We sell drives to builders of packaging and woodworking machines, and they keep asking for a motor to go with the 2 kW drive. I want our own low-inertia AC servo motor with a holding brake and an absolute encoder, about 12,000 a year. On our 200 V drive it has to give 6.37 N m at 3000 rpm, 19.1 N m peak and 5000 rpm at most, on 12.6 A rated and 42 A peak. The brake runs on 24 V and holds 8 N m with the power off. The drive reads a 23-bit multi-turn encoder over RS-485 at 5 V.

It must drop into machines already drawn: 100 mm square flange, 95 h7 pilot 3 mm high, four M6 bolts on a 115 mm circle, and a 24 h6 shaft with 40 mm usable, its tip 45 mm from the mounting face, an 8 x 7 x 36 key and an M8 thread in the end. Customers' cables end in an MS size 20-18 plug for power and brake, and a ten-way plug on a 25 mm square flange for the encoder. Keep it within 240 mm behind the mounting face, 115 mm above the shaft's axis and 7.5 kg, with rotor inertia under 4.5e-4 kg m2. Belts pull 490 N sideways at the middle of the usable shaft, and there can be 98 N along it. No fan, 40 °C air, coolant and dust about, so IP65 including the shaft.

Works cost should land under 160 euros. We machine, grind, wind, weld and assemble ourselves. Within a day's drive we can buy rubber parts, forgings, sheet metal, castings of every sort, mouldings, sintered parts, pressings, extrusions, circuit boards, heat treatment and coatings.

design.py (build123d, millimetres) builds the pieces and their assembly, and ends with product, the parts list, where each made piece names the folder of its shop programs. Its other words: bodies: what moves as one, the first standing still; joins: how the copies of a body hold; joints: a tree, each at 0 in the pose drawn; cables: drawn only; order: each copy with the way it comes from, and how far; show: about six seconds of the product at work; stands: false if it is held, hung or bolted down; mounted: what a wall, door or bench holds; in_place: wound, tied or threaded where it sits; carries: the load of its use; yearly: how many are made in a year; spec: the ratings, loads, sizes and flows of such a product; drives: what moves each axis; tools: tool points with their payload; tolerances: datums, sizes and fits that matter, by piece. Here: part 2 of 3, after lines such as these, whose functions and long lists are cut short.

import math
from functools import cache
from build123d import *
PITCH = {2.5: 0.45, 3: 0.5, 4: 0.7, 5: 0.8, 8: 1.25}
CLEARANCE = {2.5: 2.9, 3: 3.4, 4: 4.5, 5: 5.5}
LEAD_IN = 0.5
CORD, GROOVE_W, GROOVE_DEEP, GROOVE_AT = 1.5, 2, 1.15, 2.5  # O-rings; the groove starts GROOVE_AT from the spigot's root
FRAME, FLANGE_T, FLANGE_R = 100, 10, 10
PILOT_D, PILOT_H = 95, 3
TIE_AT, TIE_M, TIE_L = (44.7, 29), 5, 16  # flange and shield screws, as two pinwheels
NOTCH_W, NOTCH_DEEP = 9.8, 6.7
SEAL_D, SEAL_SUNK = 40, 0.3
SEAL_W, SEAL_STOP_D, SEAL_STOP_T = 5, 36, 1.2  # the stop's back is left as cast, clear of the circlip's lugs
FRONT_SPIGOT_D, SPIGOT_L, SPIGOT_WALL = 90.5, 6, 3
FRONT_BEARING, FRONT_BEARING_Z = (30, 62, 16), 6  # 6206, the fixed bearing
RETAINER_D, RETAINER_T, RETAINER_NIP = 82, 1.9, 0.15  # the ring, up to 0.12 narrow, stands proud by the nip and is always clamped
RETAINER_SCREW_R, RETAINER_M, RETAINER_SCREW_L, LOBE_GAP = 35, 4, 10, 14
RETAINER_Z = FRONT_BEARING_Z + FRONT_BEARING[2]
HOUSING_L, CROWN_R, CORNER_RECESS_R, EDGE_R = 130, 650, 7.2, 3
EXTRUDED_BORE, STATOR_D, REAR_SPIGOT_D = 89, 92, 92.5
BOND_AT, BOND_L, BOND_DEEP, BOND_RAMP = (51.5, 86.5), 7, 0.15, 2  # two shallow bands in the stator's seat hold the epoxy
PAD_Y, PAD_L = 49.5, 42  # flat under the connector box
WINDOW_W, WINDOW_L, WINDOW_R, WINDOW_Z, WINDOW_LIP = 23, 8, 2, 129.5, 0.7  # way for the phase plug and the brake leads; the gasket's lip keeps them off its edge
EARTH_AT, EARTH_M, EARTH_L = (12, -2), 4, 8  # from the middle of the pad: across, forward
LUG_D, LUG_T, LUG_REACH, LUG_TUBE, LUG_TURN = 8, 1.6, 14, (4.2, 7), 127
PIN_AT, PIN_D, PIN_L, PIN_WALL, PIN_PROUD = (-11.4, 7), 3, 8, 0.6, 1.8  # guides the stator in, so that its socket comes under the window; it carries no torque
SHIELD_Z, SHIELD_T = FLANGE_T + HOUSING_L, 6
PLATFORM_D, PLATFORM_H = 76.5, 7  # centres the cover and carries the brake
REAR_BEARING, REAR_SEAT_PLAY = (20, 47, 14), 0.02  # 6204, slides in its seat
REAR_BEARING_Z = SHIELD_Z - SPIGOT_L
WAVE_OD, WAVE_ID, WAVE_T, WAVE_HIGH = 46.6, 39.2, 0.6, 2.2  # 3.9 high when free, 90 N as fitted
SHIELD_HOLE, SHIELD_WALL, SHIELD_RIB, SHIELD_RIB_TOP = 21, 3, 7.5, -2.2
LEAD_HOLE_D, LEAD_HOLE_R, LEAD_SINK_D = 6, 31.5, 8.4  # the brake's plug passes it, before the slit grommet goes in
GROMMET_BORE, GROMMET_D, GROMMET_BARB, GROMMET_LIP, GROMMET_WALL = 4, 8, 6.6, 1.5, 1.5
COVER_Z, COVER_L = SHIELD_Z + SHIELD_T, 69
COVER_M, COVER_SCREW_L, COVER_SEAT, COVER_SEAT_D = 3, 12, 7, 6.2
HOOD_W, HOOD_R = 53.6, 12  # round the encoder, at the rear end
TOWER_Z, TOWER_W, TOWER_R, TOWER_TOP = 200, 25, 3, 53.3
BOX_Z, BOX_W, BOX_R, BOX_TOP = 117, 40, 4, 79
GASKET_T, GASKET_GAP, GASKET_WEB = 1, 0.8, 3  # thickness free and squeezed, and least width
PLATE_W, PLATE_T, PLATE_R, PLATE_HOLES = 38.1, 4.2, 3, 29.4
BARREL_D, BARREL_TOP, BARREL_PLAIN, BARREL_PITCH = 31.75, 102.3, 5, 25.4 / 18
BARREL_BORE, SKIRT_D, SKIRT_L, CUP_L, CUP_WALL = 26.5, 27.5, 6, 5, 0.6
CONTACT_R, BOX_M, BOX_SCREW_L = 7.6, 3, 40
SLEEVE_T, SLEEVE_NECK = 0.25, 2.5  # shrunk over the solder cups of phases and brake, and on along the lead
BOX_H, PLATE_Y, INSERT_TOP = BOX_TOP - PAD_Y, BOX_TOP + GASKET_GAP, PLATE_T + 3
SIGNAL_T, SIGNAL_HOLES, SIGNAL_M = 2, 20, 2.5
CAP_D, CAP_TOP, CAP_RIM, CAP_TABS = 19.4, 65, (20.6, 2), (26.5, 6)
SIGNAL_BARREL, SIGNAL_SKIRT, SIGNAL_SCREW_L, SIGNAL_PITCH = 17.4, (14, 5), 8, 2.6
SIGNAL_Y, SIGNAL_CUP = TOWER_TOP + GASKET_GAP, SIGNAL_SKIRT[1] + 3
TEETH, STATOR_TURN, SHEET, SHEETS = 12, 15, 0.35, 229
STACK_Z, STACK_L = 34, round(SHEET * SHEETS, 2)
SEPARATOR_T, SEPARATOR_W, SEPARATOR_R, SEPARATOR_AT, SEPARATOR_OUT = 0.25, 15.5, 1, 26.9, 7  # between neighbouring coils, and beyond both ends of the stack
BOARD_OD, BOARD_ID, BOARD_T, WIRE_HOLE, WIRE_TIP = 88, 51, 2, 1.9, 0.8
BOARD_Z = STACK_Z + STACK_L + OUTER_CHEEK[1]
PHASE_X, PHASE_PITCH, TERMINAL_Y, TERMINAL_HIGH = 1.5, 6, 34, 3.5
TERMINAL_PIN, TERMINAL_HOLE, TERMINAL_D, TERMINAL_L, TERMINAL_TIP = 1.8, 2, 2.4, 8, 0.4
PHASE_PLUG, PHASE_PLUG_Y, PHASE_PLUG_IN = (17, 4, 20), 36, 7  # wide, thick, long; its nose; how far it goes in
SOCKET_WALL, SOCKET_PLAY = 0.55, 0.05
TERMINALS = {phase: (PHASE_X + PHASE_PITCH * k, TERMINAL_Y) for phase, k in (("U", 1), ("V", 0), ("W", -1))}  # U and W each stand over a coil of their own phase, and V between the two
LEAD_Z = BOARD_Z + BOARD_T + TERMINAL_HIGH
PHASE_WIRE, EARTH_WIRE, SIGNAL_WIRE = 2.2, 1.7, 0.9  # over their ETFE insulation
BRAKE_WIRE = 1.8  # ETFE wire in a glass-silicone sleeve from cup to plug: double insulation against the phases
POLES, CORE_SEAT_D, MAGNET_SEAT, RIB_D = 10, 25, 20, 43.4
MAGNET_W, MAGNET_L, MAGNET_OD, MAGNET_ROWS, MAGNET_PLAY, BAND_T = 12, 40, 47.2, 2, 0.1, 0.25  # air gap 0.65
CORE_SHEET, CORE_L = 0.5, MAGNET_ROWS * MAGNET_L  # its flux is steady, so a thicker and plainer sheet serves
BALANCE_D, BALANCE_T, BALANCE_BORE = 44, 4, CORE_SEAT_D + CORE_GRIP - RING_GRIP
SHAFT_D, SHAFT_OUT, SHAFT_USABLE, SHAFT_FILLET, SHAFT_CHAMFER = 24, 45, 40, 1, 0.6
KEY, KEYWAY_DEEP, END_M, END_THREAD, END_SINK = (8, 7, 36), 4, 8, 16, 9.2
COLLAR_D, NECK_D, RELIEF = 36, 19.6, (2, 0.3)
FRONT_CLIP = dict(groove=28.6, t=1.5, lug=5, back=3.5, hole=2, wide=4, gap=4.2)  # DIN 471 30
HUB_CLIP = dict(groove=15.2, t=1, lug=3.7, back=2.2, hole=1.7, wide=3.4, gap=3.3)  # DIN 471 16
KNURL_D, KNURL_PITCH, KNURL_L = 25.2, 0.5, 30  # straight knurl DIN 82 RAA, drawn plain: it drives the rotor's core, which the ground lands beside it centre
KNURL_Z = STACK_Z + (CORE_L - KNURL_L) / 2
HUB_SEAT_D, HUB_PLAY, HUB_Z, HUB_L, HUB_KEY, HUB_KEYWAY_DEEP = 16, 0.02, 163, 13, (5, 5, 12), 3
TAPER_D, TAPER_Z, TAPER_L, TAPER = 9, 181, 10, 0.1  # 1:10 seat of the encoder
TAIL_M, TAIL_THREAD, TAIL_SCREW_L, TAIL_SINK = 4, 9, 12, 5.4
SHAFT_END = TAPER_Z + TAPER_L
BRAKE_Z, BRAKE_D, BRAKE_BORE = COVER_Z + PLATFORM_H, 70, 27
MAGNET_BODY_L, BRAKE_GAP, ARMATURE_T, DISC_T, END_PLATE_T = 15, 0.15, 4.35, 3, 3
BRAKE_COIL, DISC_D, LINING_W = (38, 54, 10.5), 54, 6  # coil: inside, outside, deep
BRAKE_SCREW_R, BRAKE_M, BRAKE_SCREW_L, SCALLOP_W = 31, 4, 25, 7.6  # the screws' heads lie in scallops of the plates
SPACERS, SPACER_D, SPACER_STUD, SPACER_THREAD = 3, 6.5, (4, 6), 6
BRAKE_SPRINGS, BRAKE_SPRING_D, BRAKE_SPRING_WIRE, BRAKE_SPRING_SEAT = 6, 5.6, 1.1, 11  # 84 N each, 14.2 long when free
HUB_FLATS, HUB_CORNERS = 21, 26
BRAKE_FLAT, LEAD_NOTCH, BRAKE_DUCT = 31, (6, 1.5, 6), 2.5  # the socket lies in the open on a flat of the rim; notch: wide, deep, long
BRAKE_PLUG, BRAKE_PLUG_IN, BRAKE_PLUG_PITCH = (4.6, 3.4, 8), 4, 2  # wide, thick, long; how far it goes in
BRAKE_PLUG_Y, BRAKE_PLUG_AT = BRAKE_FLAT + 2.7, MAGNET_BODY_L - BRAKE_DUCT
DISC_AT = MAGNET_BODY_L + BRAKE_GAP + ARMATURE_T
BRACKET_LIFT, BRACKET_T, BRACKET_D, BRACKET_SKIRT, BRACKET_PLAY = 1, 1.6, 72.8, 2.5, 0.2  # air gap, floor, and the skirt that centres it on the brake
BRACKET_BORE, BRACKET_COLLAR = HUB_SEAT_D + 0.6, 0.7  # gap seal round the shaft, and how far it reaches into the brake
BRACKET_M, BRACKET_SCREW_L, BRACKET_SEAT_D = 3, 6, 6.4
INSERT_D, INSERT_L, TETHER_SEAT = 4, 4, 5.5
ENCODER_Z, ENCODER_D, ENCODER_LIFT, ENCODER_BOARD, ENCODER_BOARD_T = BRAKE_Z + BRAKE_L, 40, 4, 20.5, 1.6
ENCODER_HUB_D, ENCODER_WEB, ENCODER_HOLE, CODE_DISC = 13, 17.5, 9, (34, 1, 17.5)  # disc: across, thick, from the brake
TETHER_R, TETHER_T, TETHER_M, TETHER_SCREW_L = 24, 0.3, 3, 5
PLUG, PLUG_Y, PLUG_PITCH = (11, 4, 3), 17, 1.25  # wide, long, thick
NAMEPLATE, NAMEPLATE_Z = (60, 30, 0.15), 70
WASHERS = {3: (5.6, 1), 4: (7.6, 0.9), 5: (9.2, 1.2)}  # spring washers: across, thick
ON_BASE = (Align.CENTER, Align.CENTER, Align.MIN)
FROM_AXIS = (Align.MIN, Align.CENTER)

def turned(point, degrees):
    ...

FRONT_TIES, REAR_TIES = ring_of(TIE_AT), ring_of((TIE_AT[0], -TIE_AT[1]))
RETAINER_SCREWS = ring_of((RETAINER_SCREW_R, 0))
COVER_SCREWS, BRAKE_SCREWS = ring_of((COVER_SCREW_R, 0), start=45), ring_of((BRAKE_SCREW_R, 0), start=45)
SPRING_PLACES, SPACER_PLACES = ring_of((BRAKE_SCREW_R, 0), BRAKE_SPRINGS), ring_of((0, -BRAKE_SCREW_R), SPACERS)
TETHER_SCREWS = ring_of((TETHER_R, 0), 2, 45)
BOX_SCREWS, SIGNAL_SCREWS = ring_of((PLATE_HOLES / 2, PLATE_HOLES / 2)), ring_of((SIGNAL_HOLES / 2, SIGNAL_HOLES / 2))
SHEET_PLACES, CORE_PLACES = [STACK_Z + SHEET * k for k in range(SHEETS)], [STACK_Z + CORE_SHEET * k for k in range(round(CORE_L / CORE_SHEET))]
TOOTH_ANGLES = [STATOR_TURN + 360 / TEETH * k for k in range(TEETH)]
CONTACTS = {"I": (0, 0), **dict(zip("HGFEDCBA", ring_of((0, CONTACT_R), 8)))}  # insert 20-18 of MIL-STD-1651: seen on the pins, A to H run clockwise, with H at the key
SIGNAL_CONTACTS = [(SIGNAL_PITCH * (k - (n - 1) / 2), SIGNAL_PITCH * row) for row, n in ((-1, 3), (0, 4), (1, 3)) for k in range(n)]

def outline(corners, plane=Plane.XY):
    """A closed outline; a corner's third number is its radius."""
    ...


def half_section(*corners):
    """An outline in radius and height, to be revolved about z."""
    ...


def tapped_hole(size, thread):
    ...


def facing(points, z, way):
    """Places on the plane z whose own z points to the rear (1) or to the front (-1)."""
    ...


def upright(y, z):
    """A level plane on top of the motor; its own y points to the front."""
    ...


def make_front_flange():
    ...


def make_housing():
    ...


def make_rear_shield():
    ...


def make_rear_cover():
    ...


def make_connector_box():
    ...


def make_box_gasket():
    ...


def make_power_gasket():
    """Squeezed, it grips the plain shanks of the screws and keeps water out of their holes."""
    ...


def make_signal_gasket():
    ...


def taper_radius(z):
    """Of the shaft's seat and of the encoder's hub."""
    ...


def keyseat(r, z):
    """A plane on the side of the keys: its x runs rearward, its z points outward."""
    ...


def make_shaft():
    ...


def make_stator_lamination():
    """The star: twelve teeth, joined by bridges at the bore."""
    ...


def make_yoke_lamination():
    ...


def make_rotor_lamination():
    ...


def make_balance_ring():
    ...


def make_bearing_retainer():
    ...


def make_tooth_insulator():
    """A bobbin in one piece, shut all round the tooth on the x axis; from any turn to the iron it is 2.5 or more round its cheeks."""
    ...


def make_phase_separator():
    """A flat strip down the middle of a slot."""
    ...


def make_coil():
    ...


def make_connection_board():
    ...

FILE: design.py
def make_encoder_bracket():
    """A shallow cup that stands on three feet on the brake, and fills the cover's drum to a gap of 0.5."""
    top, rim, seat, bore = BRACKET_LIFT + BRACKET_T, BRACKET_D / 2, (BRAKE_D + BRACKET_PLAY) / 2, BRACKET_BORE / 2
    with BuildPart() as bracket:
        revolve(half_section((rim, -BRACKET_SKIRT), (rim - 0.1, top, 1.5), (bore + 0.05, top), (bore, -BRACKET_COLLAR), (bore + BRACKET_T - 0.1, -BRACKET_COLLAR), (bore + BRACKET_T, BRACKET_LIFT, 0.5),
                             (seat - 0.03, BRACKET_LIFT, 0.5), (seat, 0.3 - BRACKET_SKIRT), (seat + 0.3, -BRACKET_SKIRT)), Axis.Z)
        with Locations(*SPACER_PLACES):
            Cylinder(BRACKET_SEAT_D / 2 + BRACKET_T, BRACKET_T, align=ON_BASE)
        with Locations(*facing(SPACER_PLACES, top, 1)):
            CounterBoreHole(CLEARANCE[BRACKET_M] / 2, BRACKET_SEAT_D / 2, BRACKET_LIFT)
        with Locations(*facing(TETHER_SCREWS, top, 1)):
            Cone(INSERT_D + 0.1, INSERT_D, TETHER_SEAT - top, align=ON_BASE)
            Hole(INSERT_D / 2)
    return bracket.part


# Bought pieces

def make_magnet():
    with BuildPart() as magnet:
        with BuildSketch():
            Circle(MAGNET_OD / 2)
            with Locations((MAGNET_SEAT, 0)):
                Rectangle(MAGNET_W, MAGNET_W, align=FROM_AXIS, mode=Mode.INTERSECT)
        extrude(amount=MAGNET_L)
    return magnet.part


def tube(outside, inside, length):
    with BuildPart() as piece:
        Cylinder(outside / 2, length, align=ON_BASE)
        Hole(inside / 2)
    return piece.part


def make_magnet_band():
    return tube(MAGNET_OD + 2 * BAND_T, MAGNET_OD, CORE_L)


def bearing_inner(bore, outside, wide):
    pitch, ball = (bore + outside) / 4, 0.15 * (outside - bore)
    with BuildPart() as ring:
        revolve(half_section((bore / 2, 0, 0.8), (pitch - 0.62 * ball, 0), (pitch - 0.62 * ball, wide), (bore / 2, wide, 0.8)), Axis.Z)
        with Locations((0, 0, wide / 2)):
            Torus(pitch, ball + 0.02, mode=Mode.SUBTRACT)
    return ring.part


def bearing_outer(bore, outside, wide):
    """The outer ring, with its two shields and the row of balls as one ring."""
    pitch, ball = (bore + outside) / 4, 0.15 * (outside - bore)
    lip, land = pitch - 0.62 * ball + 0.05, pitch + 0.75 * ball
    with BuildPart() as ring:
        revolve(half_section((outside / 2, 0, 0.8), (outside / 2, wide, 0.8), (land, wide), (land, wide - 0.4), (lip, wide - 0.4), (lip, wide - 1.4), (land, wide - 1.4),
                             (land, 1.4), (lip, 1.4), (lip, 0.4), (land, 0.4), (land, 0)), Axis.Z)
        with Locations((0, 0, wide / 2)):
            Torus(pitch, ball)
    return ring.part


def make_front_bearing_inner():
    return bearing_inner(*FRONT_BEARING)


def make_front_bearing_outer():
    return bearing_outer(*FRONT_BEARING)


def make_rear_bearing_inner():
    return bearing_inner(*REAR_BEARING)


def make_rear_bearing_outer():
    return bearing_outer(*REAR_BEARING)


def make_wave_washer():
    wave = (WAVE_HIGH - WAVE_T) / 2
    rims = [Edge.make_spline([(*turned((d / 2, 0), a), wave + wave * math.cos(math.radians(3 * a))) for a in range(0, 360, 10)], periodic=True) for d in (WAVE_ID, WAVE_OD)]
    with BuildPart() as washer:
        extrude(Face.make_surface_from_curves(*rims), amount=WAVE_T, dir=(0, 0, 1))
    return washer.part


def circlip(groove, t, lug, back, hole, wide, gap):
    inner, across = groove / 2, gap / 2 + wide / 2
    with BuildPart() as ring:
        with BuildSketch() as flat:
            with Locations((0, 0.2 * back)):
                Circle(inner + 0.8 * back)
            with Locations((-across, -0.6 * inner), (across, -0.6 * inner)):
                Rectangle(wide, inner + lug, align=(Align.CENTER, Align.MAX))
            Circle(inner + lug, mode=Mode.INTERSECT)
            Circle(inner, mode=Mode.SUBTRACT)
            Rectangle(gap, inner + 2 * lug, align=(Align.CENTER, Align.MAX), mode=Mode.SUBTRACT)
            fillet(flat.vertices(), 0.15 * back)
            down = math.sqrt((inner + lug - hole) ** 2 - across**2)
            with Locations((-across, -down), (across, -down)):
                Circle(hole / 2, mode=Mode.SUBTRACT)
        extrude(amount=t)
    return ring.part


def make_bearing_circlip():
    return circlip(**FRONT_CLIP)


def make_hub_circlip():
    return circlip(**HUB_CLIP)


def make_shaft_seal():
    """Air side on z = 0: casing, dust lip, and main lip with its garter spring."""
    r, room = FRONT_BEARING[0] / 2, (SEAL_D - FRONT_BEARING[0]) / 2
    shares = [(0.96, 0), (1, 0.06), (1, 0.9), (0.94, 1), (0.74, 1), (0.72, 0.52), (0.36, 0.52), (0.3, 0.64), (0.3, 0.8), (0.38, 0.86), (0.3, 0.96), (0.18, 0.96), (0, 0.76), (0.14, 0.44),
              (0, 0.2), (0, 0.14), (0.12, 0.1), (0.26, 0.2), (0.36, 0.12), (0.44, 0.26), (0.58, 0.26), (0.68, 0)]
    with BuildPart() as seal:
        revolve(half_section(*[(r + a * room, b * SEAL_W) for a, b in shares]), Axis.Z)
        with Locations((0, 0, 0.72 * SEAL_W)):
            Torus(r + 0.36 * room, 0.09 * SEAL_W)
    return seal.part


def o_ring_bore(seat):
    return math.floor(seat - 2 * GROOVE_DEEP)


def o_ring(seat):
    with BuildPart() as ring:
        Torus((o_ring_bore(seat) + CORD) / 2, CORD / 2)
    return ring.part


def make_flange_o_ring():
    return o_ring(FRONT_SPIGOT_D)


def make_shield_o_ring():
    return o_ring(REAR_SPIGOT_D)


def make_cover_o_ring():
    return o_ring(PLATFORM_D)


def make_lead_grommet():
    """From the front of the wall that it passes; it is slit, and goes round the leads."""
    bore, waist, head, back = GROMMET_BORE / 2, LEAD_HOLE_D / 2, GROMMET_D / 2, GROMMET_WALL + GROMMET_LIP
    with BuildPart() as grommet:
        revolve(half_section((bore, -GROMMET_LIP, 0.2), (waist - 0.3, -GROMMET_LIP), (GROMMET_BARB / 2, 0), (waist, 0), (waist, GROMMET_WALL),
                             (head, GROMMET_WALL), (head, back, 0.5), (bore, back, 0.3)), Axis.Z)
        Box(GROMMET_D, 0.1, 3 * back, align=(Align.MIN, Align.CENTER, Align.CENTER), mode=Mode.SUBTRACT)
    return grommet.part


def make_shaft_key():
    """Its square end is at x = 0."""
    wide, high, long = KEY
    with BuildPart() as key:
        with BuildSketch():
            SlotOverall(2 * long, wide)
            Rectangle(long, wide, align=FROM_AXIS, mode=Mode.INTERSECT)
        extrude(amount=high)
        chamfer([e for e in key.edges().filter_by(Plane.XY) if e.center().X > 1], 0.3)
    return key.part


def make_hub_key():
    with BuildPart() as key:
        with BuildSketch():
            SlotOverall(HUB_KEY[2], HUB_KEY[0])
        extrude(amount=HUB_KEY[1])
        chamfer(key.edges().filter_by(Plane.XY), 0.3)
    return key.part


def make_brake_hub():
    """The keyway points to a corner of the square."""
    with BuildPart() as hub:
        with BuildSketch():
            Rectangle(HUB_FLATS, HUB_FLATS, rotation=45)
            Circle(HUB_CORNERS / 2, mode=Mode.INTERSECT)
            Circle(HUB_SEAT_D / 2, mode=Mode.SUBTRACT)
        extrude(amount=HUB_L)
        chamfer(hub.edges().filter_by(Plane.XY), 0.3)
        Box(HUB_SEAT_D / 2 - HUB_KEYWAY_DEEP + HUB_KEY[1] + 0.3, HUB_KEY[0] + 0.02, HUB_L, align=(Align.MAX, Align.CENTER, Align.MIN), mode=Mode.SUBTRACT)
    return hub.part


def make_brake_disc():
    with BuildPart() as disc:
        with BuildSketch():
            Circle(DISC_D / 2)
            RectangleRounded(HUB_FLATS + 0.08, HUB_FLATS + 0.08, 3, rotation=45, mode=Mode.SUBTRACT)
        extrude(amount=DISC_T)
        with Locations((0, 0, 0), (0, 0, DISC_T - 0.5)):
            Cylinder(DISC_D / 2 - LINING_W, 0.5, align=ON_BASE, mode=Mode.SUBTRACT)  # the linings stand proud
    return disc.part


def brake_outline():
    with BuildSketch() as flat:
        Circle(BRAKE_D / 2)
        Circle(BRAKE_BORE / 2, mode=Mode.SUBTRACT)
        with Locations((0, BRAKE_FLAT)):
            Rectangle(BRAKE_D, BRAKE_D, align=(Align.CENTER, Align.MIN), mode=Mode.SUBTRACT)
    return flat.sketch


def brake_plate():
    """Outline of end plate and armature, with scallops for the screws and their driver."""
    with BuildSketch() as flat:
        add(brake_outline())
        with PolarLocations(BRAKE_SCREW_R + SCALLOP_W / 2, len(BRAKE_SCREWS), 45):
            SlotCenterToCenter(SCALLOP_W, SCALLOP_W, mode=Mode.SUBTRACT)
    return flat.sketch


def make_brake_end_plate():
    """With the spacers that stand in the magnet, guide the armature and set its gap."""
    long = DISC_AT + DISC_T - MAGNET_BODY_L
    with BuildPart() as plate:
        extrude(brake_plate(), END_PLATE_T, dir=(0, 0, 1))
        with Locations(*facing(SPACER_PLACES, 0, -1)):
            Cylinder(SPACER_D / 2, long, align=ON_BASE)
            Cylinder(SPACER_STUD[0] / 2, long + SPACER_STUD[1], align=ON_BASE)
        with Locations(*facing(SPACER_PLACES, END_PLATE_T, 1)):
            add(tapped_hole(BRACKET_M, SPACER_THREAD), mode=Mode.SUBTRACT)
    return plate.part


def make_brake_armature():
    with BuildPart() as armature:
        extrude(brake_plate(), ARMATURE_T, dir=(0, 0, 1))
        with Locations(*SPACER_PLACES):
            Hole(SPACER_D / 2 + 0.05)
    return armature.part


@cache
def make_brake_magnet():
    inside, outside, deep = BRAKE_COIL
    with BuildPart() as body:
        extrude(brake_outline(), MAGNET_BODY_L, dir=(0, 0, 1))
        revolve(half_section((BRAKE_D / 2 - 0.3, 0), (BRAKE_D / 2 + 1, 0), (BRAKE_D / 2 + 1, 1.3)), Axis.Z, mode=Mode.SUBTRACT)
        with Locations((0, 0, MAGNET_BODY_L - deep)):
            add(tube(outside, inside, deep), mode=Mode.SUBTRACT)
        with Locations(*facing(SPRING_PLACES, MAGNET_BODY_L, 1)):
            Hole(BRAKE_SPRING_D / 2 + 0.1, BRAKE_SPRING_SEAT)
        with Locations(*facing(SPACER_PLACES, MAGNET_BODY_L, 1)):
            Hole(SPACER_STUD[0] / 2, SPACER_STUD[1] + 1)
        with Locations(*BRAKE_SCREWS):
            Hole(CLEARANCE[BRAKE_M] / 2)
        with Locations((0, BRAKE_FLAT, 0)):
            Box(LEAD_NOTCH[0], 2 * LEAD_NOTCH[1], LEAD_NOTCH[2], align=ON_BASE, mode=Mode.SUBTRACT)
        with Locations((0, BRAKE_FLAT, BRAKE_PLUG_AT)):
            Box(BRAKE_PLUG[0], 2 * BRAKE_FLAT - outside + 1, BRAKE_DUCT, align=ON_BASE, mode=Mode.SUBTRACT)
    return body.part


def make_brake_coil():
    """Potted; an arm through the outer pole carries its socket on the flat."""
    (inside, outside, deep), (wide, thick, long) = BRAKE_COIL, BRAKE_PLUG
    on_flat, floor = (Align.CENTER, Align.MIN, Align.MIN), BRAKE_FLAT + 0.1
    with BuildPart() as coil:
        with Locations((0, 0, MAGNET_BODY_L - deep)):
            add(tube(outside, inside, deep - 0.5))
        with Locations((0, outside / 2 - 1, BRAKE_PLUG_AT)):
            Box(wide, floor - outside / 2 + 1, BRAKE_DUCT - 0.5, align=on_flat)
        with Locations((0, floor, BRAKE_PLUG_AT)):
            Box(wide + 1.2, BRAKE_PLUG_Y - thick / 2 - floor, long, align=on_flat)
        with Locations((0, floor, BRAKE_PLUG_AT + long - BRAKE_PLUG_IN)):
            Box(wide + 1.2, BRAKE_PLUG_Y + thick / 2 + 0.6 - floor, BRAKE_PLUG_IN + 2, align=on_flat)
        with Locations((0, BRAKE_PLUG_Y, BRAKE_PLUG_AT)):
            add(make_brake_plug(), mode=Mode.SUBTRACT)
    return coil.part


def make_brake_plug():
    """Its leads leave at z = 0."""
    wide, thick, long = BRAKE_PLUG
    with BuildPart() as plug:
        Box(wide, thick, long, align=ON_BASE)
        with Locations((0, -thick / 2, 0)):
            Box(1, 0.4, long, align=(Align.CENTER, Align.MAX, Align.MIN))  # keying rib
    return plug.part


def make_brake_spring():
    return tube(BRAKE_SPRING_D, BRAKE_SPRING_D - 2 * BRAKE_SPRING_WIRE, BRAKE_SPRING_SEAT + BRAKE_GAP)


def make_encoder_body():
    """A cup that runs on the hub in bearings of its own; the lamp stands under the code disc."""
    r, bore, floor = ENCODER_D / 2, ENCODER_HUB_D / 2 + 0.03, CODE_DISC[2] - 4
    with BuildPart() as body:
        revolve(half_section((bore, ENCODER_LIFT), (r - 8, ENCODER_LIFT), (r - 8, floor - 4), (r, floor - 2), (r, ENCODER_BOARD), (r - 1.5, ENCODER_BOARD), (r - 1.5, floor), (bore, floor)), Axis.Z)
        with Locations((0, 3 - CODE_DISC[0] / 2, floor)):
            Cylinder(2.4, 3, align=ON_BASE)
    return body.part


def make_encoder_tether():
    """A leaf spring: stiff against turning, soft along the shaft."""
    top, knee, toe, foot = ENCODER_LIFT - TETHER_T, TETHER_R - 4.5, TETHER_R + 3, TETHER_SEAT + TETHER_T
    with BuildPart() as tether:
        half = [(knee - 3.1, ENCODER_LIFT), (knee - 0.1, foot), (toe, foot), (toe, TETHER_SEAT), (knee, TETHER_SEAT), (knee - 3, top)]
        extrude(outline([*half, *[(-x, z) for x, z in half[::-1]]], Plane.XZ), 3.5, both=True)
        with Locations((0, 0, top)):
            Cylinder(ENCODER_D / 2 - 6, TETHER_T, align=ON_BASE)
        Hole(ENCODER_HUB_D / 2 + 1)
        with PolarLocations(TETHER_R, 2):
            Hole(CLEARANCE[TETHER_M] / 2)
    return tether.part


def make_tether_insert():
    """Heat-set, from z = 0 down."""
    with BuildPart() as insert:
        with Locations((0, 0, -INSERT_L)):
            add(tube(INSERT_D, TETHER_M, INSERT_L))
    return insert.part


def make_encoder_hub():
    r, mouth, tip = ENCODER_HUB_D / 2, TAPER_Z - ENCODER_Z + 1, SHAFT_END - ENCODER_Z
    seat = lambda z: taper_radius(ENCODER_Z + z)
    disc = CODE_DISC[2]
    with BuildPart() as hub:
        revolve(half_section((seat(mouth), mouth), (r, mouth), (r, disc - 2), (r + 3, disc - 2), (r + 3, disc), (r, disc), (r, ENCODER_BOARD - 0.5), (3.8, ENCODER_BOARD - 0.5), (3.8, ENCODER_WEB),
                             (CLEARANCE[TAIL_M] / 2, ENCODER_WEB), (CLEARANCE[TAIL_M] / 2, tip + 1), (seat(tip + 1), tip + 1)), Axis.Z)
    return hub.part


def make_code_disc():
    return tube(CODE_DISC[0], ENCODER_HUB_D, CODE_DISC[1])


def make_encoder_board():
    """Sensor below; processor, line driver, memory and the harness's socket above."""
    with BuildPart() as board:
        add(tube(ENCODER_D, ENCODER_HOLE, ENCODER_BOARD_T))
        for x, y, z, size in ((0, 3 - CODE_DISC[0] / 2, -1, (5, 5, 1)), (0, -12, ENCODER_BOARD_T, (7, 7, 1.4)), (12, 0, ENCODER_BOARD_T, (4, 5, 1.5)), (-12, 3, ENCODER_BOARD_T, (3, 4.4, 1.1)),
                              (-11, -6, ENCODER_BOARD_T, (3.2, 2.5, 0.8)), (0, PLUG_Y - PLUG[1], ENCODER_BOARD_T, (PLUG[0] + 2, PLUG[1] + 2, PLUG[2] + 1.4))):
            with Locations((x, y, z)):
                Box(*size, align=ON_BASE)
        with Locations((0, 0, ENCODER_BOARD_T + 0.7)):
            add(plug_body(), mode=Mode.SUBTRACT)
    return board.part


def make_encoder_cap():
    """Shuts the hole in the board, once the screw under it is tight."""
    r = ENCODER_HOLE / 2
    with BuildPart() as cap:
        revolve(half_section((0, 0), (r - 0.6, 0), (r - 0.6, -ENCODER_BOARD_T), (r - 0.2, -ENCODER_BOARD_T), (r, 0.3 - ENCODER_BOARD_T), (r, 0), (r + 1.5, 0), (r + 1.5, 0.8, 0.4), (0, 0.8)), Axis.Z)
    return cap.part


def plug_body():
    with BuildPart() as plug:
        with Locations((0, PLUG_Y, 0)):
            Box(*PLUG, align=(Align.CENTER, Align.MAX, Align.MIN))
            with Locations((PLUG[0] / 4, 0, PLUG[2])):
                Box(1, PLUG[1], 0.4, align=(Align.CENTER, Align.MAX, Align.MIN))  # keying rib
    return plug.part


def make_encoder_plug():
    return plug_body()


def make_power_receptacle():
    """From the underside of its plate; the thread is 1 1/4-18 UNEF."""
    r, top, start = BARREL_D / 2, BARREL_TOP - PLATE_Y, PLATE_T + BARREL_PLAIN
    root, turns = r - 0.55 * BARREL_PITCH, int((top - start) / BARREL_PITCH)
    thread = [(radius, start + (k + share) * BARREL_PITCH) for k in range(turns) for radius, share in ((root, 0.3), (root, 0.42), (r, 0.82), (r, 1))]
    with BuildPart() as shell:
        with BuildSketch():
            RectangleRounded(PLATE_W, PLATE_W, PLATE_R)
            with Locations(*BOX_SCREWS):
                Circle(BOX_M / 2 + 0.1, mode=Mode.SUBTRACT)
        extrude(amount=PLATE_T)
        revolve(half_section((0, -SKIRT_L), (SKIRT_D / 2, -SKIRT_L), (SKIRT_D / 2, PLATE_T), (r, PLATE_T), (r, start), *thread, (root, top), (0, top)), Axis.Z)
        revolve(half_section((0, -SKIRT_L), (SKIRT_D / 2 - 1.5, -SKIRT_L), (SKIRT_D / 2 - 1.5, INSERT_TOP), (BARREL_BORE / 2, INSERT_TOP), (BARREL_BORE / 2, top), (0, top)), Axis.Z, mode=Mode.SUBTRACT)
        with Locations((0, BARREL_BORE / 2, INSERT_TOP)):
            Box(2, 2.4, top - INSERT_TOP - 1, align=ON_BASE)  # key
    return shell.part


def contact_d(letter):
    return 2.4 if letter in "BFI" else 1.6

def make_power_insert():
    with BuildPart() as insert:
        with Locations((0, 0, -SKIRT_L)):
            Cylinder(SKIRT_D / 2 - 1.5, SKIRT_L + INSERT_TOP, align=ON_BASE)
        for letter, place in CONTACTS.items():
            with Locations(place):
                Hole(contact_d(letter) / 2)
    return insert.part


def contact(d):
    """A pin above the insert, a solder cup below it."""
    cup, top = d / 2 + CUP_WALL, BARREL_TOP - PLATE_Y - 3
    with BuildPart() as pin:
        revolve(half_section((0, -SKIRT_L - CUP_L), (cup, -SKIRT_L - CUP_L), (cup, -SKIRT_L), (d / 2, -SKIRT_L), (d / 2, top, 0.4 * d), (0, top)), Axis.Z)
    return pin.part


def make_phase_contact():
    return contact(contact_d("B"))


def make_small_contact():
    return contact(contact_d("A"))


def make_signal_receptacle():
    top = CAP_TOP - CAP_RIM[1] - SIGNAL_Y
    with BuildPart() as shell:
        with BuildSketch():
            RectangleRounded(TOWER_W, TOWER_W, TOWER_R)
            with Locations(*SIGNAL_SCREWS):
                Circle(CLEARANCE[SIGNAL_M] / 2, mode=Mode.SUBTRACT)
        extrude(amount=SIGNAL_T)
        revolve(half_section((0, -SIGNAL_SKIRT[1]), (SIGNAL_SKIRT[0] / 2, -SIGNAL_SKIRT[1]), (SIGNAL_SKIRT[0] / 2, SIGNAL_T), (SIGNAL_BARREL / 2, SIGNAL_T), (SIGNAL_BARREL / 2, top, 0.4),
                             (SIGNAL_SKIRT[0] / 2, top), (SIGNAL_SKIRT[0] / 2, SIGNAL_T + 0.5), (0, SIGNAL_T + 0.5)), Axis.Z)
        with Locations(*facing(SIGNAL_CONTACTS, -SIGNAL_CUP, 1)):
            Cylinder(0.6, SIGNAL_CUP + top - 1.5, align=ON_BASE)
    return shell.part


def make_dust_cap():
    high = CAP_TOP - SIGNAL_Y - SIGNAL_T
    with BuildPart() as cap:
        add(tube(CAP_D, SIGNAL_BARREL, high - CAP_RIM[1]))
        with BuildSketch(Plane.XY.offset(high - CAP_RIM[1])):
            Circle(CAP_RIM[0] / 2)
            SlotOverall(*CAP_TABS)
        extrude(amount=CAP_RIM[1])
    return cap.part


def cup_sleeve(pin, wire):
    """From the insert down over the cup, and necked onto the lead."""
    cup, end = pin / 2 + CUP_WALL, -SKIRT_L - CUP_L
    inside = [(cup, -SKIRT_L), (cup, end), (wire / 2, end - SLEEVE_NECK / 2), (wire / 2, end - SLEEVE_NECK)]
    with BuildPart() as sleeve:
        revolve(half_section(*inside, *[(r + SLEEVE_T, z) for r, z in inside[::-1]]), Axis.Z)
    return sleeve.part


def make_phase_sleeve():
    return cup_sleeve(contact_d("B"), PHASE_WIRE)


def make_brake_sleeve():
    return cup_sleeve(contact_d("G"), BRAKE_WIRE)


@cache
def make_phase_terminal():
    """From the board's back: a leg through the board, and a pin that points up."""
    with BuildPart() as terminal:
        with Locations((0, 0, -BOARD_T - TERMINAL_TIP)):
            Cylinder(TERMINAL_PIN / 2, BOARD_T + TERMINAL_TIP + TERMINAL_HIGH, align=ON_BASE)
        with BuildSketch(upright(-TERMINAL_D / 2, TERMINAL_HIGH)):
            Circle(TERMINAL_D / 2)
        extrude(amount=TERMINAL_D / 2 + TERMINAL_L)
        chamfer(terminal.faces().sort_by(Axis.Y)[-1].edges(), LEAD_IN)
    return terminal.part


def phase_plug_outline(more):
    """Seen from above; the two cut corners key it."""
    x, y = PHASE_PLUG[0] / 2 + more, PHASE_PLUG[1] / 2 + more
    return outline([(x, y), (-x, y), (-x, 1 - y), (1 - x, -y), (x - 1, -y), (x, 1 - y)])


def make_phase_socket():
    """From the board's back: a block round the terminals' legs, and a shroud that clears the coil's end under it."""
    wide, thick = (size + 2 * (SOCKET_PLAY + SOCKET_WALL) for size in PHASE_PLUG[:2])
    with BuildPart() as socket:
        with Locations((PHASE_X, TERMINAL_Y, 0)):
            Box(wide, 2 * (PHASE_PLUG_Y - TERMINAL_Y), TERMINAL_HIGH + thick / 2, align=ON_BASE)
        with BuildSketch(upright(PHASE_PLUG_Y, TERMINAL_HIGH)):
            with Locations((PHASE_X, 0)):
                Rectangle(wide, thick)
                add(phase_plug_outline(SOCKET_PLAY), mode=Mode.SUBTRACT)
        extrude(amount=PHASE_PLUG_IN, dir=(0, 1, 0))
        with Locations(*TERMINALS.values()):
            add(make_phase_terminal(), mode=Mode.SUBTRACT)
    return socket.part


def make_phase_plug():
    """From its nose; it stands 6 above the housing, with a rib to pull it by."""
    wide, thick, long = PHASE_PLUG
    with BuildPart() as plug:
        extrude(phase_plug_outline(0), long, dir=(0, 0, 1))
        chamfer(plug.faces().sort_by(Axis.Z)[0].edges(), 0.3)
        with Locations((0, thick / 2, long - 1.5)):
            Box(wide - 4, 2, 1.5, align=ON_BASE)
        with GridLocations(PHASE_PITCH, 0, len(TERMINALS), 1):
            Cylinder(TERMINAL_D / 2, PHASE_PLUG_IN, align=ON_BASE, mode=Mode.SUBTRACT)
    return plug.part


def make_earth_lug():
    """Its tube points along x."""
    across, long = LUG_TUBE
    with BuildPart() as lug:
        with BuildSketch():
            Circle(LUG_D / 2)
            Polygon((0, -LUG_D / 2), (LUG_D / 2, -LUG_D / 2), (LUG_REACH - long + 1, -1), (LUG_REACH - long + 1, 1), (LUG_D / 2, LUG_D / 2), (0, LUG_D / 2), align=None)
            Circle(EARTH_M / 2 + 0.15, mode=Mode.SUBTRACT)
        extrude(amount=LUG_T)
        with BuildSketch(Plane((LUG_REACH, 0, across / 2 + 0.05), z_dir=(-1, 0, 0))):
            Circle(across / 2)
        extrude(amount=long)
    return lug.part


def make_stator_pin():
    """ISO 8752."""
    with BuildPart() as pin:
        Cylinder(PIN_D / 2, PIN_L, align=ON_BASE)
        chamfer(pin.edges().filter_by(GeomType.CIRCLE), PIN_WALL / 2)
        Hole(PIN_D / 2 - PIN_WALL)
        Box(PIN_D, 0.5, PIN_L, align=(Align.MIN, Align.CENTER, Align.MIN), mode=Mode.SUBTRACT)
    return pin.part


def make_nameplate():
    long, high, thick = NAMEPLATE
    with BuildPart() as label:
        with BuildSketch(Plane.YZ.offset(FRAME / 2 - 1)):
            RectangleRounded(high, long, 2)
        extrude(amount=2)
        with Locations((FRAME / 2 - CROWN_R, 0, 0)):
            Cylinder(CROWN_R + thick, 2 * long, rotation=(0, 0, 180), mode=Mode.INTERSECT)
            Cylinder(CROWN_R, 2 * long, rotation=(0, 0, 180), mode=Mode.SUBTRACT)
    return label.part


def screw_shank(size, length):
    tip = 0.12 * size
    return [(0, -length), (size / 2 - tip, -length), (size / 2, tip - length), (size / 2, 0)]


@cache
def cap_screw(size, length):
    """ISO 4762."""
    head, key = {3: (5.5, 2.5), 4: (7, 3), 5: (8.5, 4)}[size]
    with BuildPart() as screw:
        revolve(half_section(*screw_shank(size, length), (head / 2, 0), (head / 2, size, 0.1 * size), (0, size)), Axis.Z)
        with BuildSketch(Plane.XY.offset(size)):
            RegularPolygon(key / 2, 6, major_radius=False, rotation=30)
        extrude(amount=-0.55 * size, mode=Mode.SUBTRACT)
    return screw.part


def make_tie_screw():
    return cap_screw(TIE_M, TIE_L)


def make_brake_screw():
    return cap_screw(BRAKE_M, BRAKE_SCREW_L)


def make_encoder_screw():
    return cap_screw(TAIL_M, TAIL_SCREW_L)


def make_tether_screw():
    return cap_screw(TETHER_M, TETHER_SCREW_L)


def make_cover_screw():
    return cap_screw(COVER_M, COVER_SCREW_L)


def make_box_screw():
    return cap_screw(BOX_M, BOX_SCREW_L)


def make_earth_screw():
    return cap_screw(EARTH_M, EARTH_L)


def button_screw(size, length):
    """ISO 7380."""
    head, high, key = {3: (5.7, 1.65, 2), 4: (7.6, 2.2, 2.5)}[size]
    with BuildPart() as screw:
        revolve(half_section(*screw_shank(size, length), (head / 2, 0), (head / 2, 0.16 * high), (0.75 * size, 0.35 * size, 0.75 * size), (0.4 * size, high), (0, high)), Axis.Z)
        with BuildSketch(Plane.XY.offset(high)):
            RegularPolygon(key / 2, 6, major_radius=False)
        extrude(amount=-0.68 * high, mode=Mode.SUBTRACT)
    return screw.part


def make_retainer_screw():
    return button_screw(RETAINER_M, RETAINER_SCREW_L)


def make_bracket_screw():
    return button_screw(BRACKET_M, BRACKET_SCREW_L)


def make_signal_screw():
    """ISO 7045."""
    with BuildPart() as screw:
        revolve(half_section(*screw_shank(SIGNAL_M, SIGNAL_SCREW_L), (2.5, 0), (2.5, 2.1, 1), (0, 2.1)), Axis.Z)
        with BuildSketch(Plane.XY.offset(2.1)):
            Rectangle(2.7, 0.6)
            Rectangle(0.6, 2.7)
        extrude(amount=-1.2, mode=Mode.SUBTRACT)
    return screw.part


def spring_washer(size):
    across, thick = WASHERS[size]
    with BuildPart() as washer:
        add(tube(across, size + 0.1, thick))
        with Locations(Location((across / 2, 0, thick / 2), (30, 0, 0))):
            Box(across / 2 + 1, 0.3, 4 * thick, mode=Mode.SUBTRACT)
    return washer.part


def make_tie_washer():
    return spring_washer(TIE_M)


def make_box_washer():
    return spring_washer(BOX_M)


def make_earth_washer():
    return spring_washer(EARTH_M)


# The shaft points to -y, and the motor's underside lies on z = 0.
MOTOR = Plane((0, 0, FRAME / 2), x_dir=(-1, 0, 0), z_dir=(0, 1, 0)).location
GASKET_SQUEEZE = (GASKET_T - GASKET_GAP) / 2


def along(z, turn=0):
    return MOTOR * Location((0, 0, z), (0, 0, turn))


def on_top(y, z, place=(0, 0), turn=0):
    return MOTOR * upright(y, z).location * Location((*place, 0), (0, 0, turn))


def round_about(points, z, way):
    return [MOTOR * place * Rot(0, 0, 90 * k) for k, place in enumerate(facing(points, z, way))]


if __name__ == "__main__":
    stator_lamination, yoke_lamination, rotor_lamination = make_stator_lamination(), make_yoke_lamination(), make_rotor_lamination()
    insulator, separator, coil, terminal = make_tooth_insulator(), make_phase_separator(), make_coil(), make_phase_terminal()
    magnet, balance_ring, brake_spring, bracket_screw, tether_insert = make_magnet(), make_balance_ring(), make_brake_spring(), make_bracket_screw(), make_tether_insert()
    phase_contact, small_contact, phase_sleeve, brake_sleeve = make_phase_contact(), make_small_contact(), make_phase_sleeve(), make_brake_sleeve()
    tie_screw, tie_washer, box_screw, box_washer = make_tie_screw(), make_tie_washer(), make_box_screw(), make_box_washer()
    retainer_screw, brake_screw, tether_screw, cover_screw, signal_screw = make_retainer_screw(), make_brake_screw(), make_tether_screw(), make_cover_screw(), make_signal_screw()
    tie_seats = round_about(FRONT_TIES, NOTCH_DEEP, -1) + round_about(REAR_TIES, COVER_Z, 1)
    groove = GROOVE_AT + GROOVE_W / 2
    assembly = Compound(children=[
        along(0) * make_front_flange(),  # Front flange-1
        along(FLANGE_T) * make_housing(),  # Housing-1
        along(SHIELD_Z) * make_rear_shield(),  # Rear shield-1
        along(COVER_Z) * make_rear_cover(),  # Rear cover-1
        *[seat * tie_washer for seat in tie_seats],  # Tie washer
        *[seat * Pos(0, 0, WASHERS[TIE_M][1]) * tie_screw for seat in tie_seats],  # Tie screw
        *[seat * cover_screw for seat in round_about(COVER_SCREWS, COVER_Z + COVER_SEAT, 1)],  # Cover screw
        along(FLANGE_T + groove) * make_flange_o_ring(),  # Flange O-ring-1
        along(SHIELD_Z - groove) * make_shield_o_ring(),  # Shield O-ring-1
        along(COVER_Z + groove) * make_cover_o_ring(),  # Cover O-ring-1
        along(SEAL_SUNK - PILOT_H) * make_shaft_seal(),  # Shaft seal-1
        along(NAMEPLATE_Z) * make_nameplate(),  # Nameplate-1
        *[along(z, STATOR_TURN) * stator_lamination for z in SHEET_PLACES],  # Stator lamination
        *[along(z, STATOR_TURN) * yoke_lamination for z in SHEET_PLACES],  # Yoke lamination
        on_top(PAD_Y + PIN_PROUD - PIN_L, BOX_Z, PIN_AT) * make_stator_pin(),  # Stator pin-1
        *[along(STACK_Z + STACK_L / 2, angle + 180 / TEETH) * Location((SEPARATOR_AT + SEPARATOR_W / 2, SEPARATOR_T / 2, 0), (90, 0, 0)) * separator for angle in TOOTH_ANGLES],  # Phase separator
        *[along(STACK_Z, angle) * insulator for angle in TOOTH_ANGLES],  # Tooth insulator
        *[along(STACK_Z, angle) * coil for angle in TOOTH_ANGLES],  # Coil
        along(BOARD_Z) * make_connection_board(),  # Connection board-1
        *[along(BOARD_Z + BOARD_T) * Pos(*place) * terminal for place in TERMINALS.values()],  # Phase terminal
        along(BOARD_Z + BOARD_T) * make_phase_socket(),  # Phase socket-1
        on_top(PHASE_PLUG_Y, LEAD_Z, (PHASE_X, 0)) * make_phase_plug(),  # Phase plug-1
        along(0) * make_shaft(),  # Shaft-1
        MOTOR * keyseat(SHAFT_D / 2 - KEYWAY_DEEP, -SHAFT_OUT).location * make_shaft_key(),  # Shaft key-1
        *[along(z) * balance_ring for z in (STACK_Z - BALANCE_T, STACK_Z + CORE_L)],  # Balance ring
        *[along(z) * rotor_lamination for z in CORE_PLACES],  # Rotor lamination
        *[along(STACK_Z + MAGNET_L * row, 360 / POLES * k) * magnet for row in range(MAGNET_ROWS) for k in range(POLES)],  # Magnet
        along(STACK_Z) * make_magnet_band(),  # Magnet band-1
        along(FRONT_BEARING_Z) * make_front_bearing_inner(),  # Front bearing inner-1
        along(FRONT_BEARING_Z) * make_front_bearing_outer(),  # Front bearing outer-1
        along(FRONT_BEARING_Z - FRONT_CLIP["t"]) * make_bearing_circlip(),  # Bearing circlip-1
        along(RETAINER_Z) * make_bearing_retainer(),  # Bearing retainer-1
        *[seat * retainer_screw for seat in round_about(RETAINER_SCREWS, RETAINER_Z + RETAINER_T, 1)],  # Retainer screw
        along(REAR_BEARING_Z) * make_rear_bearing_inner(),  # Rear bearing inner-1
        along(REAR_BEARING_Z) * make_rear_bearing_outer(),  # Rear bearing outer-1
        along(REAR_BEARING_Z + REAR_BEARING[2]) * make_wave_washer(),  # Wave washer-1
        along(BRAKE_Z - SHIELD_WALL) * Pos(0, LEAD_HOLE_R) * make_lead_grommet(),  # Lead grommet-1
        MOTOR * keyseat(HUB_SEAT_D / 2 - HUB_KEYWAY_DEEP, HUB_Z + HUB_L / 2).location * make_hub_key(),  # Hub key-1
        along(HUB_Z) * make_brake_hub(),  # Brake hub-1
        along(HUB_Z + HUB_L) * make_hub_circlip(),  # Hub circlip-1
        along(BRAKE_Z) * make_brake_magnet(),  # Brake magnet-1
        along(BRAKE_Z) * make_brake_coil(),  # Brake coil-1
        *[seat * brake_spring for seat in round_about(SPRING_PLACES, BRAKE_Z + MAGNET_BODY_L - BRAKE_SPRING_SEAT, 1)],  # Brake spring
        along(BRAKE_Z + DISC_AT - ARMATURE_T) * make_brake_armature(),  # Brake armature-1
        along(BRAKE_Z + DISC_AT) * make_brake_disc(),  # Brake disc-1
        along(BRAKE_Z + DISC_AT + DISC_T) * make_brake_end_plate(),  # Brake end plate-1
        along(BRAKE_Z + BRAKE_PLUG_AT) * Pos(0, BRAKE_PLUG_Y) * make_brake_plug(),  # Brake plug-1
        *[seat * brake_screw for seat in round_about(BRAKE_SCREWS, BRAKE_Z + MAGNET_BODY_L, 1)],  # Brake screw
        along(ENCODER_Z) * make_encoder_bracket(),  # Encoder bracket-1
        *[seat * bracket_screw for seat in round_about(SPACER_PLACES, ENCODER_Z + BRACKET_T, 1)],  # Bracket screw
        *[seat * tether_insert for seat in round_about(TETHER_SCREWS, ENCODER_Z + TETHER_SEAT, 1)],  # Tether insert
        along(ENCODER_Z) * make_encoder_body(),  # Encoder body-1
        along(ENCODER_Z, 45) * make_encoder_tether(),  # Encoder tether-1
        along(ENCODER_Z) * make_encoder_hub(),  # Encoder hub-1
        along(ENCODER_Z + CODE_DISC[2]) * make_code_disc(),  # Code disc-1
        along(ENCODER_Z + ENCODER_BOARD) * make_encoder_board(),  # Encoder board-1
        along(ENCODER_Z + ENCODER_BOARD + ENCODER_BOARD_T + 0.7) * make_encoder_plug(),  # Encoder plug-1
        along(ENCODER_Z + ENCODER_WEB) * make_encoder_screw(),  # Encoder screw-1
        along(ENCODER_Z + ENCODER_BOARD + ENCODER_BOARD_T) * make_encoder_cap(),  # Encoder cap-1
        *[seat * tether_screw for seat in round_about(TETHER_SCREWS, ENCODER_Z + TETHER_SEAT + TETHER_T, 1)],  # Tether screw
        on_top(PAD_Y, BOX_Z, EARTH_AT, LUG_TURN) * make_earth_lug(),  # Earth lug-1
        on_top(PAD_Y + LUG_T, BOX_Z, EARTH_AT) * make_earth_washer(),  # Earth washer-1
        on_top(PAD_Y + LUG_T + WASHERS[EARTH_M][1], BOX_Z, EARTH_AT) * make_earth_screw(),  # Earth screw-1
        on_top(PAD_Y - GASKET_SQUEEZE, BOX_Z) * make_box_gasket(),  # Box gasket-1
        on_top(PAD_Y, BOX_Z) * make_connector_box(),  # Connector box-1
        on_top(BOX_TOP - GASKET_SQUEEZE, BOX_Z) * make_power_gasket(),  # Power gasket-1
        on_top(PLATE_Y, BOX_Z) * make_power_receptacle(),  # Power receptacle-1
        on_top(PLATE_Y, BOX_Z) * make_power_insert(),  # Power insert-1
        *[on_top(PLATE_Y, BOX_Z, CONTACTS[letter]) * phase_contact for letter in "BIF"],  # Phase contact
        *[on_top(PLATE_Y, BOX_Z, CONTACTS[letter]) * small_contact for letter in "ACDEGH"],  # Small contact
        *[on_top(PLATE_Y, BOX_Z, CONTACTS[letter]) * phase_sleeve for letter in "BIF"],  # Phase sleeve
        *[on_top(PLATE_Y, BOX_Z, CONTACTS[letter]) * brake_sleeve for letter in "GH"],  # Brake sleeve
        *[on_top(PLATE_Y + PLATE_T, BOX_Z, place) * box_washer for place in BOX_SCREWS],  # Box washer
        *[on_top(PLATE_Y + PLATE_T + WASHERS[BOX_M][1], BOX_Z, place) * box_screw for place in BOX_SCREWS],  # Box screw
        on_top(TOWER_TOP - GASKET_SQUEEZE, TOWER_Z) * make_signal_gasket(),  # Signal gasket-1
        on_top(SIGNAL_Y, TOWER_Z) * make_signal_receptacle(),  # Signal receptacle-1
        *[on_top(SIGNAL_Y + SIGNAL_T, TOWER_Z, place) * signal_screw for place in SIGNAL_SCREWS],  # Signal screw
        on_top(SIGNAL_Y + SIGNAL_T, TOWER_Z) * make_dust_cap(),  # Dust cap-1
    ])


def world(x, y, z):
    """A point of the motor's frame in the product's."""
    return [round(-x, 2), round(z, 2), round(y + FRAME / 2, 2)]


def copies(name, count, first=1):
    return [f"{name}-{k}" for k in range(first, first + count)]


def put(names, way=None, travel=0):
    return {"put": [names] if isinstance(names, str) else names, **({"from": way, "travel": travel} if way else {})}


def over(sheets, thick, starts, long):
    """The sheets of a stack whose middles lie in one of these stretches."""
    return [sheet for k, sheet in enumerate(sheets) if any(0 < STACK_Z + (k + 0.5) * thick - start < long for start in starts)]


def stacked(name, sheets):
    return {"group": name, "steps": [put(sheets[0]), *[put(sheet, REAR, 2) for sheet in sheets[1:]]]}


def outward(angle):
    x, y = turned((1, 0), angle)
    return [round(-x, 4), 0, round(y, 4)]


def female(size, start, end):
    return {"male": False, "d": size, "pitch": PITCH[size], "from": list(start), "to": list(end)}


def bought(name, material, finish, grams, **more):
    return {"bought": name, "material": material, "finish": finish, "grams": grams, **more}


def made(folder, material, finish, **more):
    return {"folder": folder, "material": material, "finish": finish, **more}


def lead(d, colour, points):
    """Each point is a place and a direction in the motor's frame."""
    return {"d": d, "finish": f"{colour} rubber", "through": [["frame", world(*place), [round(-x, 3), round(z, 3), round(y, 3)]] for place, (x, y, z) in points]}


def service_loop(start, heading, letter):
    """From start to a solder cup of the power receptacle; it lets the box be lifted 45 off the housing, to reach the plug and the earth screw."""
    (leave, arrive), *hull = LOOPS[letter]
    cup = Vector(CONTACTS[letter][0], PLATE_Y - SKIRT_L - CUP_L, BOX_Z - CONTACTS[letter][1])
    neck = cup - Vector(UPWARD) * SLEEVE_NECK
    curve = Edge.make_bezier(start, Vector(start) + Vector(heading) * leave, *hull, neck - Vector(UPWARD) * arrive, neck)
    return [*[(curve @ (k / LOOP_STEPS), curve % (k / LOOP_STEPS)) for k in range(LOOP_STEPS + 1)], (cup, UPWARD)]


def earth_lead(letter, side):
    (x, y), (dx, dy) = turned((LUG_REACH, side * (EARTH_WIRE + 0.1) / 2), LUG_TURN), turned((1, 0), LUG_TURN)
    return service_loop((EARTH_AT[0] + x, PAD_Y + LUG_TUBE[0] / 2, BOX_Z - EARTH_AT[1] - y), (dx, 0, -dy), letter)


def brake_lead(letter, side):
    """From the plug through the grommet, in which it slides, and up through the window beside the phase plug."""
    x, beside, z = side * BRAKE_PLUG_PITCH / 2, WINDOW_LIP + BRAKE_WIRE - WINDOW_W / 2, WINDOW_Z + 1 - side * BRAKE_PLUG_PITCH / 2
    return [((x, BRAKE_PLUG_Y, BRAKE_Z + BRAKE_PLUG_AT), FORWARD), ((x, LEAD_HOLE_R, BRAKE_Z + 1), FORWARD), ((x, LEAD_HOLE_R, COVER_Z + 2), FORWARD),
            ((x + beside, LEAD_HOLE_R + 0.5 - x, z + 6 + x / 2), (-0.46, 0.46, -0.76)), ((beside, STATOR_D / 2 - 3, z), UPWARD), *service_loop((beside, PAD_Y + GASKET_GAP, z), UPWARD, letter)]


def harness_lead(k, pin):
    """One loop behind the encoder lets the cover be drawn off far enough to reach the plug."""
    x, bend = PLUG_PITCH * (k - (len(HARNESS) - 1) / 2), HARNESS_BEND
    r, back, (cup_x, cup_y) = HARNESS_R - x, PLUG_Z + 2 * bend, SIGNAL_CONTACTS[pin - 1]
    return [((x, PLUG_Y, PLUG_Z), UPWARD), ((x, PLUG_Y + bend, PLUG_Z + bend), REARWARD), ((x, PLUG_Y, back), DOWNWARD), ((-r, HARNESS_Y, back), DOWNWARD), ((0, HARNESS_Y - r, back), SIDEWAYS),
            ((r, HARNESS_Y, back), UPWARD), ((r + 2.5, PLUG_Y - 3, back - 4.2), UPWARD), ((cup_x, HOOD_W / 2, TOWER_Z - cup_y), UPWARD), ((cup_x, SIGNAL_Y - SIGNAL_CUP, TOWER_Z - cup_y), UPWARD)]


SIDEWAYS, UPWARD, DOWNWARD, REARWARD, FORWARD = (1, 0, 0), (0, 1, 0), (0, -1, 0), (0, 0, 1), (0, 0, -1)  # in the motor's frame
FRONT, REAR, UP, DOWN, RIGHT, LEFT = [0, -1, 0], [0, 1, 0], [0, 0, 1], [0, 0, -1], [1, 0, 0], [-1, 0, 0]
BRAKE = "spring-applied holding brake 8 N m at friction 0.35, 24 V DC, 14.4 W, 70 x 25.5, square hub"
ENCODER = "optical absolute encoder 23 bit, multi-turn, 5 V, RS-485, 40 mm, taper 9, to 115 C"
POWER = "circular connector receptacle MS3102A20-18P, 9 pins, 500 V, 23 A"
SIGNAL = "circular connector receptacle CM10-R10P, 10 pins, 60 V, 3 A"
FRONT_BEARING_NAME = "deep groove ball bearing 6206-2Z/C3, 30 x 62 x 16"
REAR_BEARING_NAME = "deep groove ball bearing 6204-2Z/C3, 20 x 47 x 14"
SOCKET = "keyed board socket, right angle, 3 pins, pitch 6, 400 V, 23 A, to 150 C"
STAR_SHEETS, YOKE_SHEETS, ROTOR_SHEETS = copies("Stator lamination", SHEETS), copies("Yoke lamination", SHEETS), copies("Rotor lamination", len(CORE_PLACES))
BONDED_SHEETS = over(YOKE_SHEETS, SHEET, [z - BOND_RAMP / 2 for z in BOND_AT], BOND_L + BOND_RAMP)
OVER_RUN_OUTS = over(ROTOR_SHEETS, CORE_SHEET, (KNURL_Z - RELIEF[0], KNURL_Z + KNURL_L), RELIEF[0])
MAGNETS, COILS, BOBBINS, SEPARATORS = copies("Magnet", POLES * MAGNET_ROWS), copies("Coil", TEETH), copies("Tooth insulator", TEETH), copies("Phase separator", TEETH)
SLEEVES = [*copies("Phase sleeve", 3), *copies("Brake sleeve", 2)]
BRAKE_PARTS = ["Brake end plate-1", "Brake disc-1", "Brake armature-1", *copies("Brake spring", BRAKE_SPRINGS), "Brake magnet-1", "Brake coil-1"]
ENCODER_PARTS = ["Encoder body-1", "Encoder tether-1", "Encoder hub-1", "Code disc-1", "Encoder board-1"]
POWER_PARTS = ["Power receptacle-1", "Power insert-1", *copies("Phase contact", 3), *copies("Small contact", 6)]
LOCKED = [("Retainer screw", 4, "Front flange-1"), ("Brake screw", 4, "Rear shield-1"), ("Cover screw", 4, "Rear shield-1"), ("Encoder screw", 1, "Shaft-1"),
          ("Bracket screw", SPACERS, "Brake end plate-1"), ("Signal screw", 4, "Rear cover-1"), ("Box screw", 4, "Housing-1")]
PLUG_Z = ENCODER_Z + ENCODER_BOARD + ENCODER_BOARD_T + 0.7 + PLUG[2] / 2
HARNESS = {"black": 7, "brown": 3, "grey": 10, "violet": 2, "blue": 1, "red": 8, "white": 4}  # colour and pin, across the plug
HARNESS_BEND, HARNESS_R, HARNESS_Y, LOOP_STEPS = 3.2, 9, -8, 12
# How each lead is stowed in the box: how long the handles of its curve are at its two ends, and the points that the curve leans toward
LOOPS = {"B": [(15.5, 12), (-13.5, 63.5, 132.5), (-20.5, 66, 128), (-16.5, 49.5, 105.5), (7.5, 58.5, 98)],
         "I": [(11.5, 12), (0.5, 64.5, 111.5), (-28.5, 71, 158), (-13.5, 96.5, 82), (-6, 47.5, 93.5)],
         "F": [(13, 29), (-10, 61.5, 109), (17.5, 76.5, 120), (6.5, 63.5, 121), (26, 54, 133.5)],
         "G": [(14, 22), (-27.5, 79, 125.5), (35.5, 67, 137.5), (-4.5, 66, 113), (19, 45, 130)],
         "H": [(23, 11.5), (4, 80, 145.5), (14.5, 77, 94), (39, 58.5, 121.5), (1, 50.5, 123)],
         "C": [(21.5, 19.5), (-22, 82.5, 116.5), (24.5, 69, 95.5), (27, 60, 112), (2, 52, 104.5)],
         "D": [(27, 17.5), (-27.5, 54, 137.5), (8.5, 64.5, 128), (17, 55.5, 71.5), (32, 70, 159)]}

product = {
    "name": "Low-inertia AC servo motor, 100 mm frame, 2 kW, with brake",
    "yearly": 12000,
    "pieces": {
        "Front flange": made("front_flange", "aluminium A380", "aluminium"),
        "Housing": made("housing", "aluminium 6063-T6", "black paint"),
        "Rear shield": made("rear_shield", "aluminium A380", "aluminium"),
        "Rear cover": made("rear_cover", "aluminium A380", "black paint"),
        "Connector box": made("connector_box", "aluminium 6063-T6", "black paint"),
        "Shaft": made("shaft", "steel C45", "bright steel"),
        "Stator lamination": made("stator_lamination", "electrical steel M270-35A", "grey steel"),
        "Yoke lamination": made("yoke_lamination", "electrical steel M270-35A", "grey steel"),
        "Rotor lamination": made("rotor_lamination", "electrical steel M400-50A", "grey steel"),
        "Tooth insulator": made("tooth_insulator", "PPS-GF40", "#e6dcc0 plastic"),
        "Phase separator": made("phase_separator", "PET", "white plastic"),
        "Encoder bracket": made("encoder_bracket", "PPS-GF40", "black plastic"),
        "Coil": made("coil", "copper", "copper", flexible=True),  # soft class H wire while it is wound, rigid once it is varnished
        "Connection board": made("connection_board", "FR4", "green plastic"),
        "Balance ring": made("balance_ring", "aluminium 6061-T6", "aluminium"),

        "Bearing retainer": made("bearing_retainer", "structural steel S355", "zinc steel"),
        "Box gasket": made("box_gasket", "rubber FKM", "black rubber"),
        "Power gasket": made("power_gasket", "rubber FKM", "black rubber"),
        "Signal gasket": made("signal_gasket", "rubber FKM", "black rubber"),
        "Magnet": bought("NdFeB magnet segment N48SH, 40 x 12 x 3.6, nickel plated", "NdFeB", "nickel", 12),
        "Magnet band": bought("glass-fibre banding tape with epoxy, 0.25 thick, class F", "glass fibre", "#d9d2a0 plastic", 5.6),
        "Front bearing inner": bought(FRONT_BEARING_NAME, "bearing steel 100Cr6", "bright steel", 60),
        "Front bearing outer": bought(FRONT_BEARING_NAME, "bearing steel 100Cr6", "bright steel", 140),
        "Rear bearing inner": bought(REAR_BEARING_NAME, "bearing steel 100Cr6", "bright steel", 30),
        "Rear bearing outer": bought(REAR_BEARING_NAME, "bearing steel 100Cr6", "bright steel", 76),
        "Wave washer": bought("wave spring washer for bearing 6204, 46.6 x 39.2 x 0.6, 90 N", "spring steel", "bright steel", 2.3, flexible=True),
        "Bearing circlip": bought("shaft circlip DIN 471 30 x 1.5, groove 28.6 x 1.6", "spring steel", "blackened spring steel", 3.2),
        "Hub circlip": bought("shaft circlip DIN 471 16 x 1, groove 15.2 x 1.1", "spring steel", "blackened spring steel", 0.8),
        "Shaft seal": bought("rotary shaft seal 30 x 40 x 5, type AS, FKM", "rubber FKM", "#4e2b25 rubber", 6),
        "Flange O-ring": {"bought": f"ORING {o_ring_bore(FRONT_SPIGOT_D)}x{CORD}", "material": "rubber FKM"},
        "Shield O-ring": {"bought": f"ORING {o_ring_bore(REAR_SPIGOT_D)}x{CORD}", "material": "rubber FKM"},
        "Cover O-ring": {"bought": f"ORING {o_ring_bore(PLATFORM_D)}x{CORD}", "material": "rubber FKM"},
        "Lead grommet": bought("slit cable grommet for a 6 mm hole, 6 x 4, 1.5 mm panel, silicone", "silicone", "black rubber", 0.1),
        "Stator pin": bought("slotted spring pin ISO 8752 3 x 8", "spring steel", "blackened spring steel", 0.26),
        "Shaft key": bought("parallel key GB/T 1096 C 8 x 7 x 36, steel C45", "steel C45", "bright steel", 15.4),
        "Hub key": bought("parallel key DIN6885 A 5 x 5 x 12, steel C45", "steel C45", "bright steel", 2.1),
        "Brake hub": bought("square hub 21 x 13 for holding brake, bore 16 with keyway", "steel C45", "bright steel", 22),
